**Background**

Builders of test benches and small machines connect air and water lines at the front of a panel, often with one hand busy. We need the panel-mounted socket of a quick-disconnect coupling. It takes our existing brass plug and closes the line when the plug is out.

**Goals**

- The plug locks when pushed home. One hand frees it, with under 20 N on the release at no pressure; 60 N must not bend the release.
- No edge may scrape the plug's seal on the way in.
- The line closes before that seal lets go.
- 6 L/min of water passes at a drop of 1.5 bar or less.
- It lasts 25,000 connections.

**Constraints**

- Volume is 30,000 a year, as a mid-priced industrial fitting.
- Air or fresh water, not for drinking; full vacuum to 15 bar; 0 to 70 °C; indoors, with drips.
- Plug: flange 17 mm across, stopping at the socket's face. The nose is a flat-ended tube, 10.9 mm outside and 4.8 mm inside, reaching 13.5 mm past the flange. Its seal is 11.6 mm across, centred 3 mm from the end. A locking groove, 8.6 mm across its floor, lies 1.4 to 2.6 mm from the flange.
- Panels are 1.5 to 11 mm thick, with 17.5 to 17.7 mm holes for 11/16-24 UNEF bulkhead fittings. Keep that thread.
- Sockets sit at 32 mm centres. Each stays inside a 32 mm circle, 16 mm ahead of the panel's front face and 45 mm behind it.
- Hose: flexible, 6.4 mm bore, pushed on.
- Loads: 400 N pull on the locked plug, pressure included; 150 N pull on the hose; 80 N sideways at the hose end; 40 N sideways from a fumbled plug on anything that stands out of the face.
- We have bar lathes, machining centres, presses and an assembly room. We buy castings, forgings, mouldings, heat treatment, plating, springs and seals.

The designer's answer:

**What the plug does to the socket**

The plug's seal runs in an 11 mm bore, so 15 bar pushes the plug out with 95 mm² × 1.5 = 143 N. The latch carries that all day, and 400 N when somebody hauls on the line. The seal, 11.6 mm across, is also wider than the nose that the latch must catch. The latch therefore has to stand well clear on entry and close only when the plug is home.

**A plate and a thumb, not a sleeve**

A ball lock with a sliding sleeve would fit. Balls of 2 mm and a 1.5 mm sleeve round an 11 mm bore make about 18 mm. At 32 mm centres that leaves 14 mm between sleeves for a finger and thumb, and one hand must push the sleeve toward the panel while it pulls the plug away. A plate sliding across the axis needs only a thumb on top, and the fingers stay on the plug.

The simplest plate would be pushed aside by the plug's nose. Its locked edge stands 4.4 mm from the axis, though, and the seal reaches 5.8 mm, so every connection would drag the seal over a steel edge. I accept two more pieces, a lock pin and its spring, to hold the plate open.

**How the pin keeps time**

The pin sits 7.6 mm below the axis. With no plug it stands forward, and its 2.2 mm step blocks the plate 1.8 mm below the locked position. The opening's lower edge is then 6.2 mm from the axis. At 1.5 mm it would clear the seal by 0.1 mm, which play in the pin alone can use up. The opening is 12.4 mm wide, because at 12 mm a plate that slides sideways in its groove would leave only 0.1 mm there too. The plug's flange pushes the pin back 1.1 mm, its 1.3 mm neck comes level with the plate, and the plate springs up into the groove.

On release the nose comes free at about 1.05 mm of plate travel. A cone ahead of the step, starting at 1.7 mm diameter, enters the plate's slot from 1.4 mm, but the step follows only at 1.8 mm, so the thumb must press 0.75 mm further to reset the latch. Through the cone the pin spring pushes the plate down with about 4 N at most, which helps the thumb but can't beat the latch spring's 6 to 7 N alone. The thumb should run on by itself, since the pad then needs about 7 N at most in place of 14 N. A press that stops short leaves the latch up, and the pad must be pressed again before the next plug. If it is then held only 1.05 to 1.4 mm down, the nose enters and the plate scrapes the seal. This stays open: the cone must enter the slot before the nose comes free, and the pin spring must become strong enough to finish the stroke.

**The bridge under the notch**

The weak section of the plate is the strip below the pin's notch, 3.45 mm high and 1 mm thick: modulus 3.45 × 1² / 6 = 0.575 mm³. If the load spreads evenly round the groove, each half acts about 3 mm inside its lip. Pressure then gives 71 N × 3 mm / 0.575 mm³ = 370 MPa, and a 400 N pull 200 × 3 / 0.575 = 1043 MPa. Annealed 304 is out. Hard-rolled 301 yields near 965 MPa and wants a bend radius of about 4 mm, which would put the pad's flat behind the latch spring's centre. I choose 420 stainless, formed soft with a 1.5 mm inside radius and then hardened to about 48 HRC, for a yield near 1250 MPa.

The foot of the plate reaches 11.7 mm below the axis, 2.3 mm past the 18.8 mm head, to give the bridge its height. A foot that ended at 9.4 mm, level with the head, would leave a bridge of 1.15 mm and 3130 MPa at 400 N. The lips that hold the plate are 1.4 mm thick and 12.2 mm apart.

**A valve the plug can push**

A ball valve would be cheap, but a ball pressed by the plug would close the plug's own 4.8 mm bore. A hollow-based poppet leaves it open. The plug moves it 3 mm, and water passes through two side windows. Past the throat they expose about 2 × 4.7 × 1.7 = 16 mm², the tightest place; the base and the barb have 18 mm² each.

The poppet's O-ring closes on a 55° cone behind a 7 mm throat, so hose pressure helps it shut. The seal line is about 7.4 mm across, or 43 mm². Full vacuum pulls it open with 4.3 N; the spring holds it with 7 N.

The poppet's 6.8 mm stem would pass the throat if the ring tore, and 15 bar would shoot it out at the user. A steel screw in its nose, behind the ring, has an 8.4 mm head that can't pass.

**Why the body comes in two**

The O-ring goes on from behind the throat, in a chamber 12.25 mm wide. That cannot be bored through a 4.8 mm barb, so the barb is a separate tailpiece. A press fit would stretch the wall that carries the panel thread. An M13 × 0.75 thread does not, and the collar gives it a definite stop. A 12 × 1 mm O-ring, squeezed by a fifth, seals the joint. The collar is 15.7 mm across, so the panel nut slides over it.

**Making 30,000 a year**

- Body: C360 brass bar, turned from both ends, then milled. The plate's groove runs right through so that a T-slot cutter can pass. Nickel-chrome plated, as are the tailpiece and nut.
- Tailpiece: turned from C360 bar in two chuckings.
- Nut: drilled, tapped and parted from drawn C360 hexagon, 20.64 mm across flats.
- Latch plate: progressive die, then hardening, tumbling and passivating.
- Lock pin: turned from cold-drawn 303 rod.
- Poppet screw: turned from 303 rod, threaded M2 and slotted. It forms its own thread in the core hole of the poppet's nose.
- Poppet: moulded acetal. The volume pays for a mould with slides, against turning and milling each one. The ring groove is skimmed afterwards to remove the parting line from the seal.
- Springs: coiled stainless, 304 for latch and pin, 316 for the valve.
- Bought: two nitrile O-rings, 3.63 × 2.62 and 12 × 1 mm.

**Assembly**

The valve spring and poppet go in through the mouth. The poppet is held back while its ring is rolled over the nose from behind and its screw is driven in after it. A peg through the mouth presses the poppet on its stop, so that it doesn't turn with the screw. The tailpiece, with its ring, is screwed in with threadlocker to 3 N m. Then come the pin spring, lock pin and latch spring. With the pin pushed below the face, the plate slides down until the pin springs through its slot and traps it. The nut goes on last, over the barb.

**Against the brief**

- Ahead of the panel: met, 13.8 mm with the pin forward. Behind: met, 38.3 mm.
- 32 mm circle: met, 28.6 mm at the pad's ends.
- Panels: met. At 1.5 mm the nut stops 0.6 mm short of the thread's start; at 11 mm it is still fully on the thread.
- Locking when pushed home: to be tested. With the plug's flange on the face, the pin's step clears the plate by only 0.05 mm if the plate lies at the back of its groove. The poppet also meets its stop just as the flange meets the face, so a slightly long nose won't lock. The stop must move back and the pin's neck grow, by a sum of the tolerances.
- Release force: not fully shown. The latch spring gives 5.7 N at release. The valve and pin springs push the plug out with 14 N, which adds 2 × 0.3 × 14 = 8.4 N of friction, about 14 N in all. The thumb presses 4.4 mm behind the plate and tips it in its groove; that friction is still to be added, out to the pad's far edge.
- 60 N on the pad: met. The pad stops on the flange. Even with all 60 N acting 9 mm from that stop, the 7.6 mm neck sees 540 / 1.27 = 425 MPa. The two 1 mm strips beside the plug's opening, halfway down the groove, see about half that moment: 270 / 0.333 = 810 MPa.
- Seal on entry: met at the plate with the latch set and the plug square, not shown at the bore's mouth, to be tested at the lips. The open plate stands 0.4 mm outside the seal, below and beside it. Play in the pin, or the plate's slide in its groove, takes up to 0.1 mm and the nose 0.05 mm, which leaves 0.25 mm. The lips stand 0.3 mm outside the seal, and a plug pushed in crooked can still brush them. The bore's mouth stands only 0.1 mm outside, half of which the nose's play takes up, so it must be widened.
- Line closed first: met. The valve shuts with the plug's seal still about 3 mm inside the bore.
- Flow: to be tested. Pressure takes up the latch's 0.2 mm of play, which narrows the windows to about 14 mm². 6 L/min through that is 7 m/s, or 0.25 bar per velocity head, so the limit allows six. The poppet screw's head lies behind the ring and leaves 29 mm² round it, but the test must be run with it in.
- 15 bar: latch met at 370 MPa. The body's wall round the tail O-ring is met, at 1.5 × 6.8 / 1.15 = 9 MPa. The valve ring is to be tested, because it is seal and stop in one, with no hard stop close behind it. If it tears, the poppet comes 3.9 mm forward until its screw's head catches behind the throat, and the line leaks. The screw then holds 1.5 × 38.5 + 7 = 65 N. Over half the thread's cylinder, 11 mm², that is 6 MPa, which acetal bears; the blow as the ring goes is to be tested.
- Vacuum: the spring wins, 7 N to 4.3 N; tightness to be tested.
- 400 N pull: to be tested. Evenly spread, the load gives 200 × 3 / 0.575 = 1043 MPa in the bridge, under the yield of 1250 MPa. The bridge hangs below the ends of the lips, though, so its upper edge carries more than its share, and the notch's root may yield locally. That share must be worked out before release, and the foot deepened if need be.
- Hose pull: to be tested with the tubing. Three 7.6 mm ridges stretch it by 19 %.
- 80 N at the hose end: met, 80 × 16.2 / 17.6 = 74 MPa at the barb's root, where half-hard C360 bears at least 170.
- 40 N on the pin: to be tested. At the tip's end it gives 40 × 2.65 / 0.216 = 491 MPa in the neck, close to yield even without its sharp corners. The pin needs a harder steel or a thicker neck.
- 25,000 connections: to be tested.
- 0 to 70 °C: met by nitrile, good to about 100 °C, and by acetal if it is ordered as copolymer; homopolymer ages in water above about 60 °C.
- Price: not costed.

Other trade-offs: a half-pushed pin can tilt 2.7° and hang until the next plug or press, which a longer collar must cure. The flange bears on the panel in a ring only about 0.6 mm wide, which may mark soft panels. The 420 plate stands drips of fresh water, but not salt water or bleach.

design.py (build123d, millimetres) builds the pieces and their assembly, and ends with product, the parts list, where each made piece names the folder of its shop programs. Its other words: bodies: what moves as one, the first standing still; joints: a tree, each at 0 in the pose drawn; after: joints that move first; stops: copies that meet at the end of a range; springs: their two ends; order: each copy with the way it comes from, and how far; show: about six seconds of the product at work; stands: false if it is held, hung or bolted down; mounted: what a wall, door or bench holds; comes_out: pulls right out; yearly: how many are made in a year; spec: the ratings, loads, sizes and flows of such a product; aside: pushed off its place meanwhile.

FILE: design.py
"""Panel-mount quick-disconnect socket: thumb latch, shut-off valve and hose barb.

The axis is X, from the lips to the barb."""
from math import cos, radians, sin, sqrt, tan

from build123d import *


# Body, outside; x from the face of the lips
HEAD_D, HEAD_CHAMFER = 18.8, 0.7
FLANGE_AF, FLANGE_D = 19.05, 21.7
FLANGE_X, PANEL_X = 9.3, 12.5
FLANGE_BEVEL = 0.5
THREAD_D, PITCH = 17.46, 25.4 / 24  # 11/16-24 UNEF, for a 17.5 panel hole
THREAD_X, THREAD_CHAMFER = 13.4, 0.7
BODY_L, END_D = 30.2, 15.9

# Latch guides and spring seat
LIP_T, LIP_GAP = 1.4, 12.2
GROOVE_W, GROOVE_SPAN = 1.2, 14.6
FACE_X = LIP_T + GROOVE_W
SCOOP_D, SCOOP_X, SCOOP_Z = 10, 4.8, 8
POCKET_D, POCKET_X = 5, 6.1
POCKET_Z = 6.2
PIN_Z = -7.6
PIN_HOLE_D, PIN_HOLE_X = 2.8, 12.1

# Body, inside
SOCKET_D = 11  # for a 1/4 inch flow size plug with an AS568-011 ring, 11.6 across
LEAD_D, LEAD_L = 11.8, 1
SOCKET_X = 15
STEP_D, STEP_X = 9.4, 20.4  # valve spring room
THROAT_D, THROAT_R = 7, 0.5
SEAT_X, SEAT_ANGLE = 21.7, 55  # steep, so that the ring does not wedge into the throat
CHAMBER_D, CHAMBER_X = 12.25, 23.1
SEAT_D = THROAT_D + 2 * (CHAMBER_X - SEAT_X) * tan(radians(SEAT_ANGLE))

# Joint of body and tailpiece: the collar is screwed down on the body's end, over a ring in the thread's relief
TAIL_THREAD_D, TAIL_PITCH, TAIL_THREAD_X = 13, 0.75, 24.3  # M13 x 0.75
TAIL_RING_ID, TAIL_CORD = 12, 1
GLAND_D, GLAND_L = TAIL_RING_ID + 2 * 0.8 * TAIL_CORD, 1.5  # squeezes the ring by a fifth
MOUTH_D, MOUTH_L = 14.1, 0.4  # lead-in for the ring
SPIGOT_L, SPIGOT_CHAMFER = 5.4, 0.5

# Tailpiece; x from the face of the collar that bears on the body
COLLAR_D, COLLAR_L, COLLAR_R = 15.7, 4.4, 0.5
TAIL_L = 20.6
BARB_D, CREST_D = 6.4, 7.6  # for hose of 1/4 inch bore
RIDGES, RIDGE_X, RIDGE_PITCH = 3, 9, 3.8
CREST_L, ROOT_L, CREST_R, RIDGE_ROOT_R = 0.5, 1.1, 0.25, 0.3
RIDGE_XS = [RIDGE_X + i * RIDGE_PITCH for i in range(RIDGES)]
BARB_ROOT_R = 0.5
BORE_D = 4.8
CUP_D, CUP_X, DRILL_POINT = 10.4, 1, 140  # room for the open poppet

# Panel nut
NUT_AF, NUT_D, NUT_T = 20.64, 23.6, 4.4  # 13/16 inch spanner
NUT_FACE_D, NUT_BEVEL, NUT_SINK = 21.6, 0.2, 0.3
NUT_X, NUT_TURN = 17.8, 12
THINNEST_PANEL = 1.3

# Lock pin; x from the shoulder that bears behind the locked plate
TIP_D, TIP_L, TIP_CHAMFER = 2, 1.2, 0.2
PIN_NECK_D, PIN_NECK_L = 1.3, 1.45  # spans the groove when a plug holds the tip level with the lips
PIN_D, PIN_TRAVEL = 2.2, 1.1  # the step that holds the latch open
CONE_D, CONE_L = 1.7, 0.6  # enters the slot 0.35 after the plate frees the plug
PIN_COLLAR_D, PIN_COLLAR_L = PIN_HOLE_D - 0.1, 2.1
PIN_STEM_D, PIN_STEM_L = 1.8, 3.45

# Latch plate; z from the coupling's axis, locked
PLATE_T, PLATE_W = GROOVE_W - 0.2, GROOVE_SPAN - 0.2
BEND_R = 1.5 * PLATE_T  # the least that the annealed strip bears across its grain
PLATE_X = LIP_T + 0.05
LATCH_TRAVEL = 1.8  # from locked to held open, where the opening clears the plug's ring by 0.4 for play
OPENING_W, OPENING_L, LOCK_Z = 12.4, 12.9, -4.4  # stays behind the lips when the plate slides sideways
SLOT_W = PIN_D + 0.2
NOTCH_W = PIN_NECK_D + 0.2
FOOT_Z = -11.7  # well below the head, for a strong bridge under the notch
SHOULDER_Z, NECK_Z, NECK_W, CORNER_R = 8.6, 10, 7.6, 0.5
PAD_Z, PAD_W, PAD_L, PAD_X = 11.9, 12.3, 9.8, 6.3  # underside, width, length, middle
BEND_X, BEND_Z = PLATE_X + PLATE_T + BEND_R, PAD_Z - BEND_R
PAD_ROOT_W = PAD_W - PAD_L + sqrt(PAD_L**2 - 4 * (PAD_X - BEND_X) ** 2)
FLARE = [(0, NECK_W), (30, 8), (60, 9.7), (90, PAD_ROOT_W)]  # angle round the bend, width

# The pin's place behind the plate
PIN_X = PLATE_X + PLATE_T
PIN_SEAT_X = PIN_X + PIN_TRAVEL + PIN_COLLAR_L
PIN_SINK = PIN_HOLE_X - PIN_SEAT_X - PIN_STEM_L  # sinks below the face to let the plate in

# Poppet and its ring; x from the face that the plug pushes.
VALVE_TRAVEL = 3
BASE_D, BASE_T = SOCKET_D - 0.25, 1.5
BASE_AF = 10.2  # flats keep the gate's scar off the socket
STEM_D, WINDOW_W = THROAT_D - 0.2, 4.7
RING_ID, CORD, RING_SQUEEZE = 3.63, 2.62, 0.3  # AS568-105, 80 Shore
RING_GROOVE_D, RING_GROOVE_W, RIM_R = 3.8, 2.9, 0.2
LAND_L, NOSE_L, NOSE_D = 0.8, 2, 4
CORE_D, CORE_L, DRAFT = 1.6, 4, 1
ROOT_R, WINDOW_R = 0.3, 0.5
POPPET_X = SOCKET_X - VALVE_TRAVEL - BASE_T
RING_R = (RING_ID + CORD) / 2
RING_X = SEAT_X - POPPET_X + (CORD / 2 - RING_SQUEEZE - (THROAT_D / 2 - RING_R) * cos(radians(SEAT_ANGLE))) / sin(radians(SEAT_ANGLE))
POPPET_L = RING_X + RING_GROOVE_W / 2 + NOSE_L

# Poppet screw; x from the face of the head that bears on the nose
SCREW_D, SCREW_PITCH, SCREW_L, SCREW_CHAMFER = 2, 0.4, 3.5, 0.3  # M2, forms its thread in the core hole
SCREW_HEAD_D, SCREW_HEAD_T = 8.4, 1  # can't pass the throat if the ring tears, yet narrower than the ring
SCREW_SLOT_W, SCREW_SLOT_L = 0.6, 0.5

LATCH_SPRING = dict(wire=0.5, outer=4.8, active_coils=3, free_length=7.1, fitted_length=PAD_Z - POCKET_Z)
PIN_SPRING = dict(wire=0.3, outer=2.6, active_coils=8, free_length=10, fitted_length=PIN_HOLE_X - PIN_SEAT_X)
VALVE_SPRING = dict(wire=0.75, outer=8.9, active_coils=3.5, free_length=13.2, fitted_length=STEP_X - POPPET_X - BASE_T)

AXIS_Z = -FOOT_Z  # the locked plate's foot lies lowest


def half_section(*points):
    """Half of a turned section, from (x, diameter) points."""
    return Polygon(*[(x, d / 2) for x, d in points], align=None)


def corner(section, x, d):
    return section.vertices().sort_by_distance((x, d / 2, 0))[0]


def make_body():
    with BuildPart() as body:
        with BuildSketch() as section:
            half_section(
                (0, LEAD_D), (0, HEAD_D - 2 * HEAD_CHAMFER), (HEAD_CHAMFER, HEAD_D), (FLANGE_X, HEAD_D),
                (FLANGE_X + FLANGE_BEVEL, FLANGE_D), (PANEL_X - FLANGE_BEVEL, FLANGE_D), (PANEL_X, HEAD_D),
                (PANEL_X, THREAD_D), (BODY_L - THREAD_CHAMFER, THREAD_D), (BODY_L, END_D),
                (BODY_L, MOUTH_D), (BODY_L - MOUTH_L, GLAND_D), (BODY_L - GLAND_L, GLAND_D),
                (BODY_L - GLAND_L - (GLAND_D - TAIL_THREAD_D) / 2, TAIL_THREAD_D),
                (TAIL_THREAD_X, TAIL_THREAD_D), (TAIL_THREAD_X, CHAMBER_D), (CHAMBER_X, CHAMBER_D),
                (CHAMBER_X, SEAT_D), (SEAT_X, THROAT_D), (STEP_X, THROAT_D), (STEP_X, STEP_D), (SOCKET_X, STEP_D),
                (SOCKET_X, SOCKET_D), (FACE_X + LEAD_L, SOCKET_D), (FACE_X, LEAD_D))
            fillet(corner(section, SEAT_X, THROAT_D), THROAT_R)
        revolve(axis=Axis.X)
        with BuildSketch(Plane.YZ):
            RegularPolygon(FLANGE_AF / 2, 6, major_radius=False)
        extrude(amount=BODY_L, mode=Mode.INTERSECT)
        # T-slot for the latch plate
        with BuildSketch():
            Rectangle(FACE_X, LIP_GAP, align=(Align.MIN, Align.CENTER))
            with Locations((LIP_T, 0)):
                Rectangle(GROOVE_W, GROOVE_SPAN, align=(Align.MIN, Align.CENTER))
        extrude(amount=HEAD_D, both=True, mode=Mode.SUBTRACT)
        # flat under the thumb pad, and the latch spring's pocket
        with BuildSketch(Plane.XY.offset(SCOOP_Z)):
            SlotCenterToCenter(2 * SCOOP_X, SCOOP_D)
        extrude(amount=HEAD_D, mode=Mode.SUBTRACT)
        with BuildSketch(Plane.XY.offset(POCKET_Z)), Locations((POCKET_X, 0)):
            Circle(POCKET_D / 2)
        extrude(amount=HEAD_D, mode=Mode.SUBTRACT)
        # lock pin's hole
        with BuildSketch(Plane.YZ), Locations((0, PIN_Z)):
            Circle(PIN_HOLE_D / 2)
        extrude(amount=PIN_HOLE_X, mode=Mode.SUBTRACT)
    return body.part


def make_tailpiece():
    barb = [(COLLAR_L, BARB_D)]
    for x, end in zip(RIDGE_XS, [x - ROOT_L for x in RIDGE_XS[1:]] + [TAIL_L]):
        barb += [(x, BARB_D), (x, CREST_D), (x + CREST_L, CREST_D), (end, BARB_D)]
    cone = (CUP_D - BORE_D) / 2 / tan(radians(DRILL_POINT / 2))
    with BuildPart() as tailpiece:
        with BuildSketch() as section:
            half_section(
                (-SPIGOT_L, CUP_D), (-SPIGOT_L, TAIL_THREAD_D - 2 * SPIGOT_CHAMFER), (SPIGOT_CHAMFER - SPIGOT_L, TAIL_THREAD_D),
                (-GLAND_L, TAIL_THREAD_D), (-GLAND_L, TAIL_RING_ID), (0, TAIL_RING_ID), (0, COLLAR_D), (COLLAR_L, COLLAR_D),
                *barb, (TAIL_L, BORE_D), (CUP_X + cone, BORE_D), (CUP_X, CUP_D))
            for x, d, r in (COLLAR_L, COLLAR_D, COLLAR_R), (COLLAR_L, BARB_D, BARB_ROOT_R), (TAIL_L, BARB_D, CREST_R):
                fillet(corner(section, x, d), r)
            for x in RIDGE_XS:
                fillet(corner(section, x, CREST_D), CREST_R)
                fillet(corner(section, x, BARB_D), RIDGE_ROOT_R)
        revolve(axis=Axis.X)
    return tailpiece.part


def make_panel_nut():
    with BuildPart() as nut:
        with BuildSketch():
            half_section(
                (NUT_SINK, THREAD_D), (0, THREAD_D + 2 * NUT_SINK), (0, NUT_FACE_D), (NUT_BEVEL, NUT_D),
                (NUT_T - NUT_BEVEL, NUT_D), (NUT_T, NUT_FACE_D), (NUT_T, THREAD_D + 2 * NUT_SINK), (NUT_T - NUT_SINK, THREAD_D))
        revolve(axis=Axis.X)
        with BuildSketch(Plane.YZ):
            RegularPolygon(NUT_AF / 2, 6, major_radius=False)
        extrude(amount=NUT_T, mode=Mode.INTERSECT)
    return nut.part


def slide_outline():
    """The plate's sliding part, up to the bend; its foot runs out into the head at both heels."""
    heel_z = -sqrt(HEAD_D**2 - PLATE_W**2) / 2
    side = [(PLATE_W / 2, heel_z), (PLATE_W / 2, SHOULDER_Z), (NECK_W / 2, NECK_Z), (NECK_W / 2, BEND_Z)]
    with BuildSketch() as outline:
        with BuildLine():
            Polyline(*side, *[(-y, z) for y, z in reversed(side)])
            ThreePointArc((-PLATE_W / 2, heel_z), (0, FOOT_Z), side[0])
        make_face()
        fillet(outline.vertices().filter_by_position(Axis.Y, -HEAD_D, NECK_Z + 0.1), CORNER_R)
    return outline.sketch


def plate_window():
    """The plug's opening, the wide slot for the pin's step and the notch for its neck."""
    rest_z = PIN_Z + LATCH_TRAVEL - sqrt(PIN_D**2 - NOTCH_W**2) / 2  # the notch's corners, which rest on the step
    ends = [(OPENING_W, OPENING_L, LOCK_Z),
            (SLOT_W, OPENING_W, rest_z + (sqrt(SLOT_W**2 - NOTCH_W**2) - SLOT_W) / 2),
            (NOTCH_W, OPENING_W, PIN_Z - PIN_NECK_D / 2)]
    with BuildSketch() as window:
        for width, length, low in ends:
            with Locations((0, low + length / 2)):
                SlotOverall(length, width, rotation=90)
        fillet(window.vertices().sort_by_distance((0, LOCK_Z, 0))[:2], CORNER_R)
    return window.sketch


def make_latch_plate():
    with BuildPart() as plate:
        # the bend, which widens from the neck to the pad
        for angle, width in FLARE:
            out = Vector(-cos(radians(angle)), 0, sin(radians(angle)))
            with BuildSketch(Plane((BEND_X, 0, BEND_Z), x_dir=out, z_dir=(out.Z, 0, -out.X))), Locations((BEND_R + PLATE_T / 2, 0)):
                Rectangle(2 * PLATE_T, width)
        loft()
        with BuildSketch(Plane.XZ), Locations((BEND_X, BEND_Z)):
            Circle(BEND_R + PLATE_T)
            Circle(BEND_R, mode=Mode.SUBTRACT)
        extrude(amount=PAD_W, both=True, mode=Mode.INTERSECT)
        # sliding part
        with BuildSketch(Plane.YZ.offset(PLATE_X)):
            add(slide_outline())
            add(plate_window(), mode=Mode.SUBTRACT)
        extrude(amount=PLATE_T)
        # thumb pad
        with BuildSketch(Plane.XY.offset(PAD_Z)):
            with Locations((PAD_X, 0)):
                SlotOverall(PAD_W, PAD_L, rotation=90)
            split(bisect_by=Plane.YZ.offset(BEND_X))
        extrude(amount=PLATE_T)
    return plate.part


def make_lock_pin():
    tip, seat = -PIN_NECK_L - TIP_L, PIN_TRAVEL + PIN_COLLAR_L
    with BuildPart() as pin:
        with BuildSketch():
            half_section(
                (tip, 0), (tip, TIP_D - 2 * TIP_CHAMFER), (tip + TIP_CHAMFER, TIP_D), (-PIN_NECK_L, TIP_D),
                (-PIN_NECK_L, PIN_NECK_D), (0, PIN_NECK_D), (0, CONE_D), (CONE_L, PIN_D),
                (PIN_TRAVEL, PIN_D), (PIN_TRAVEL, PIN_COLLAR_D), (seat, PIN_COLLAR_D),
                (seat, PIN_STEM_D), (seat + PIN_STEM_L, PIN_STEM_D), (seat + PIN_STEM_L, 0))
        revolve(axis=Axis.X)
    return pin.part


def make_poppet(stock=0):
    """With stock in its ring groove, the poppet as moulded."""
    slope = tan(radians(DRAFT))
    core, core_mouth = (CORE_D, CORE_D + 2 * CORE_L * slope) if stock else (SCREW_D, SCREW_D)  # threaded by the screw
    front, back, floor = RING_X - RING_GROOVE_W / 2 + stock, RING_X + RING_GROOVE_W / 2 - stock, RING_GROOVE_D + 2 * stock
    with BuildPart() as poppet:
        with BuildSketch() as section:
            half_section(
                (0, BORE_D + 2 * BASE_T * slope), (0, BASE_D), (BASE_T, BASE_D), (BASE_T, STEM_D), (front, STEM_D),
                (front, floor), (back, floor), (back, STEM_D), (POPPET_L - 0.7 * NOSE_L, STEM_D), (POPPET_L, NOSE_D),
                (POPPET_L, core_mouth), (POPPET_L - CORE_L, core), (POPPET_L - CORE_L, 0),
                (BASE_T, 0), (BASE_T, BORE_D))
            for x, d in (BASE_T, STEM_D), (front, floor), (back, floor), (POPPET_L - CORE_L, core):
                fillet(corner(section, x, d), ROOT_R)
            for x in front, back:
                fillet(corner(section, x, STEM_D), RIM_R)
        revolve(axis=Axis.X)
        Box(2 * POPPET_L, BASE_AF, 2 * BASE_D, mode=Mode.INTERSECT)
        # flow window between two legs
        with BuildSketch() as window, Locations((BASE_T, 0)):
            Rectangle(front - stock - LAND_L - BASE_T, WINDOW_W, align=(Align.MIN, Align.CENTER))
            fillet(window.vertices().group_by(Axis.X)[-1], WINDOW_R)
        extrude(amount=STEM_D, both=True, mode=Mode.SUBTRACT)
    return poppet.part


def make_poppet_screw():
    with BuildPart() as screw:
        with BuildSketch():
            half_section(
                (-SCREW_L, 0), (-SCREW_L, SCREW_D - 2 * SCREW_CHAMFER), (SCREW_CHAMFER - SCREW_L, SCREW_D), (0, SCREW_D),
                (0, SCREW_HEAD_D), (SCREW_HEAD_T, SCREW_HEAD_D), (SCREW_HEAD_T, 0))
        revolve(axis=Axis.X)
        # screwdriver slot
        with Locations((SCREW_HEAD_T, 0, 0)):
            Box(2 * SCREW_SLOT_L, SCREW_SLOT_W, 2 * SCREW_HEAD_D, mode=Mode.SUBTRACT)
    return screw.part


def make_o_ring(bore, cord):
    with BuildPart() as ring:
        Torus((bore + cord) / 2, cord / 2)
    return ring.part


def make_spring(spring):
    with BuildPart() as coil:
        with BuildSketch():
            Circle(spring["outer"] / 2)
            Circle(spring["outer"] / 2 - spring["wire"], mode=Mode.SUBTRACT)
        extrude(amount=spring["fitted_length"])
    return coil.part


def at(x, z=0):
    """A point of the product, x from the lips and z from the coupling's axis."""
    return (x, 0, AXIS_Z + z)


if __name__ == "__main__":
    ALONG_X = (0, 90, 0)
    assembly = Compound(children=[
        Location(at(0)) * make_body(),  # Body-1
        Location(at(BODY_L)) * make_tailpiece(),  # Tailpiece-1
        Location(at(NUT_X), (NUT_TURN, 0, 0)) * make_panel_nut(),  # Panel nut-1
        Location(at(0)) * make_latch_plate(),  # Latch plate-1
        Location(at(POCKET_X, POCKET_Z)) * make_spring(LATCH_SPRING),  # Latch spring-1
        Location(at(PIN_X, PIN_Z)) * make_lock_pin(),  # Lock pin-1
        Location(at(PIN_SEAT_X, PIN_Z), ALONG_X) * make_spring(PIN_SPRING),  # Pin spring-1
        Location(at(POPPET_X)) * make_poppet(),  # Poppet-1
        Location(at(POPPET_X + POPPET_L)) * make_poppet_screw(),  # Poppet screw-1
        Location(at(POPPET_X + BASE_T), ALONG_X) * make_spring(VALVE_SPRING),  # Valve spring-1
        Location(at(POPPET_X + RING_X), ALONG_X) * make_o_ring(RING_ID, CORD),  # Valve ring-1
        Location(at(BODY_L - GLAND_L / 2), ALONG_X) * make_o_ring(TAIL_RING_ID, TAIL_CORD),  # Tail ring-1
    ])

RATED_BAR = 17.3
PAD_STOP = FLANGE_AF / 2 - PAD_Z
NUT_ON, NUT_OFF = [(x - NUT_X) / PITCH * 360 for x in (PANEL_X + THINNEST_PANEL, BODY_L)]

product = {
    "name": "Panel-mount quick-disconnect socket",
    "yearly": 30000,

    "pieces": {
        "Body": {"folder": "body", "material": "brass C360", "finish": "chrome",  # leaded, so not for drinking water
                 "threads": [{"male": True, "d": THREAD_D, "pitch": PITCH, "from": [THREAD_X, 0, 0], "to": [BODY_L, 0, 0]},
                             {"male": False, "d": TAIL_THREAD_D, "pitch": TAIL_PITCH, "from": [TAIL_THREAD_X, 0, 0], "to": [BODY_L - GLAND_L, 0, 0]}]},
        "Tailpiece": {"folder": "tailpiece", "material": "brass C360", "finish": "chrome",
                      "threads": [{"male": True, "d": TAIL_THREAD_D, "pitch": TAIL_PITCH, "from": [-SPIGOT_L, 0, 0], "to": [-GLAND_L, 0, 0]}]},
        "Panel nut": {"folder": "panel_nut", "material": "brass C360", "finish": "chrome",
                      "threads": [{"male": False, "d": THREAD_D, "pitch": PITCH, "from": [0, 0, 0], "to": [NUT_T, 0, 0]}]},
        "Latch plate": {"folder": "latch_plate", "material": "stainless steel 420", "finish": "stainless steel"},  # formed soft, then hardened and passivated
        "Latch spring": {"folder": "latch_spring", "material": "stainless steel 304", "finish": "stainless steel"},
        "Lock pin": {"folder": "lock_pin", "material": "stainless steel 303", "finish": "stainless steel"},  # cold-drawn rod
        "Pin spring": {"folder": "pin_spring", "material": "stainless steel 304", "finish": "stainless steel"},
        "Poppet": {"folder": "poppet", "material": "acetal (POM)", "finish": "white plastic",
                   "threads": [{"male": False, "d": SCREW_D, "pitch": SCREW_PITCH, "from": [POPPET_L - SCREW_L, 0, 0], "to": [POPPET_L, 0, 0]}]},
        "Poppet screw": {"folder": "poppet_screw", "material": "stainless steel 303", "finish": "stainless steel",
                         "threads": [{"male": True, "d": SCREW_D, "pitch": SCREW_PITCH, "from": [-SCREW_L, 0, 0], "to": [0, 0, 0]}]},
        "Valve spring": {"folder": "valve_spring", "material": "stainless steel 316", "finish": "stainless steel"},
        "Valve ring": {"bought": f"ORING {RING_ID}x{CORD}", "material": "rubber NBR"},
        "Tail ring": {"bought": f"ORING {TAIL_RING_ID}x{TAIL_CORD}", "material": "rubber NBR"},
    },
    "bodies": {"body": ["Body-1", "Tailpiece-1", "Tail ring-1"], "latch": ["Latch plate-1"], "pin": ["Lock pin-1"],
               "poppet": ["Poppet-1", "Poppet screw-1", "Valve ring-1"], "nut": ["Panel nut-1"]},
    "joints": [
        {"name": "latch", "type": "slide", "on": "body", "moves": "latch", "at": at(PLATE_X), "axis": [0, 0, 1], "range": [PAD_STOP, 0]},
        {"name": "pin", "type": "slide", "on": "body", "moves": "pin", "at": at(PIN_X, PIN_Z), "axis": [1, 0, 0],
         "range": [-PIN_TRAVEL, PIN_SINK], "after": {"latch": PAD_STOP}},  # sunk once, at assembly; free from LATCH_TRAVEL down, and by 0.45 when locked
        {"name": "valve", "type": "slide", "on": "body", "moves": "poppet", "at": at(POPPET_X), "axis": [1, 0, 0], "range": [0, VALVE_TRAVEL]},
        {"name": "nut", "type": "screw", "on": "body", "moves": "nut", "at": at(NUT_X), "axis": [1, 0, 0], "pitch": PITCH,
         "range": [NUT_ON, NUT_OFF], "comes_out": True},
    ],
    "stops": [
        {"joint": "latch", "at": 0, "between": ["Latch plate-1", "Lock pin-1"]},
        {"joint": "latch", "at": PAD_STOP, "between": ["Latch plate-1", "Body-1"]},
        {"joint": "pin", "at": -PIN_TRAVEL, "between": ["Lock pin-1", "Latch plate-1"]},
        {"joint": "pin", "at": PIN_SINK, "between": ["Lock pin-1", "Body-1"]},
        {"joint": "valve", "at": 0, "between": ["Valve ring-1", "Body-1"]},
        {"joint": "valve", "at": VALVE_TRAVEL, "between": ["Poppet-1", "Body-1"]},
    ],
    "springs": [
        {"copy": "Latch spring-1", "from": ["body", at(POCKET_X, POCKET_Z)], "to": ["latch", at(POCKET_X, PAD_Z)]},
        {"copy": "Pin spring-1", "from": ["pin", at(PIN_SEAT_X, PIN_Z)], "to": ["body", at(PIN_HOLE_X, PIN_Z)]},
        {"copy": "Valve spring-1", "from": ["poppet", at(POPPET_X + BASE_T)], "to": ["body", at(STEP_X)]},
    ],

    "order": [
        {"put": ["Body-1"]},
        {"put": ["Valve spring-1"], "from": [-1, 0, 0], "travel": 30},
        {"put": ["Poppet-1"], "from": [-1, 0, 0], "travel": 32},
        {"put": ["Valve ring-1"], "from": [1, 0, 0], "travel": 14},  # rolled over the nose while the poppet is held open
        {"put": ["Poppet screw-1"], "from": [1, 0, 0], "travel": 14},  # driven in while the poppet is pressed on its stop
        {"group": "tail", "steps": [{"put": ["Tailpiece-1"]}, {"put": ["Tail ring-1"], "from": [-1, 0, 0], "travel": 8}]},
        {"put": ["@tail"], "from": [1, 0, 0], "travel": 14},  # screwed in with threadlocker, to 3 N m, by a collet on its collar
        {"put": ["Pin spring-1"], "from": [-1, 0, 0], "travel": 16},
        {"put": ["Lock pin-1"], "from": [-1, 0, 0], "travel": 14},
        {"put": ["Latch spring-1"], "from": [0, 0, 1], "travel": 10},
        {"put": ["Latch plate-1"], "from": [0, 0, 1], "travel": 24, "aside": {"Lock pin-1": [PIN_SINK, 0, 0]}},  # then down to the stop, where the pin springs through
        {"put": ["Panel nut-1"], "from": [1, 0, 0], "travel": 36},  # screwed on, behind the panel
    ],
    "show": [
        {"move": {"latch": PAD_STOP}, "seconds": 0.9},  # the thumb presses the pad
        {"move": {"pin": -PIN_TRAVEL}, "seconds": 0.4},  # the pin springs forward
        {"move": {"latch": -LATCH_TRAVEL}, "seconds": 0.6},  # and holds the latch open
        {"move": {"nut": NUT_ON}, "seconds": 1.2},  # the nut runs up to the panel
        {"move": {"pin": 0, "valve": VALVE_TRAVEL}, "seconds": 1},  # a plug trips the pin and opens the valve
        {"move": {"latch": 0}, "seconds": 0.3},  # click
        {"move": {"latch": PAD_STOP}, "seconds": 0.9},  # release
        {"move": {"pin": -PIN_TRAVEL, "valve": 0}, "seconds": 0.5},  # the plug leaves and the valve shuts
        {"move": {"latch": -LATCH_TRAVEL}, "seconds": 0.4},
    ],
    "stands": False,
    "mounted": ["Body-1"],
    "spec": {
        "size": [50.8, None, None],
        "mates": [["Body-1", "11/16-24"]],
        "loads": [
            {"in": "Body-1", "bar": RATED_BAR}, {"in": "Tailpiece-1", "bar": RATED_BAR},
            {"on": "Latch plate-1", "newtons": 165, "way": [-1, 0, 0], "at": at(PIN_X, LOCK_Z)},  # pressure on the plug
            {"on": "Tailpiece-1", "newtons": 330, "way": [1, 0, 0], "at": at(BODY_L + RIDGE_X)},  # pressure, and a pull on the hose
            {"on": "Tailpiece-1", "newtons": 100, "way": [0, 0, -1], "at": at(BODY_L + TAIL_L)},  # a knock on the barb
            {"on": "Lock pin-1", "newtons": 50, "way": [0, 0, 1], "at": at(PIN_X - PIN_NECK_L - TIP_L / 2, PIN_Z)},  # a knock on the tip
            {"joint": "latch", "newtons": 70},  # a thumb's full force
        ],
        "flows": [{"of": "water", "bar": RATED_BAR, "in": at(BODY_L + TAIL_L - 1), "out": at(FACE_X + 2),
                   "open": {"valve": VALVE_TRAVEL}, "shut": {"valve": 0}, "bore": 4.4}],
    },
}
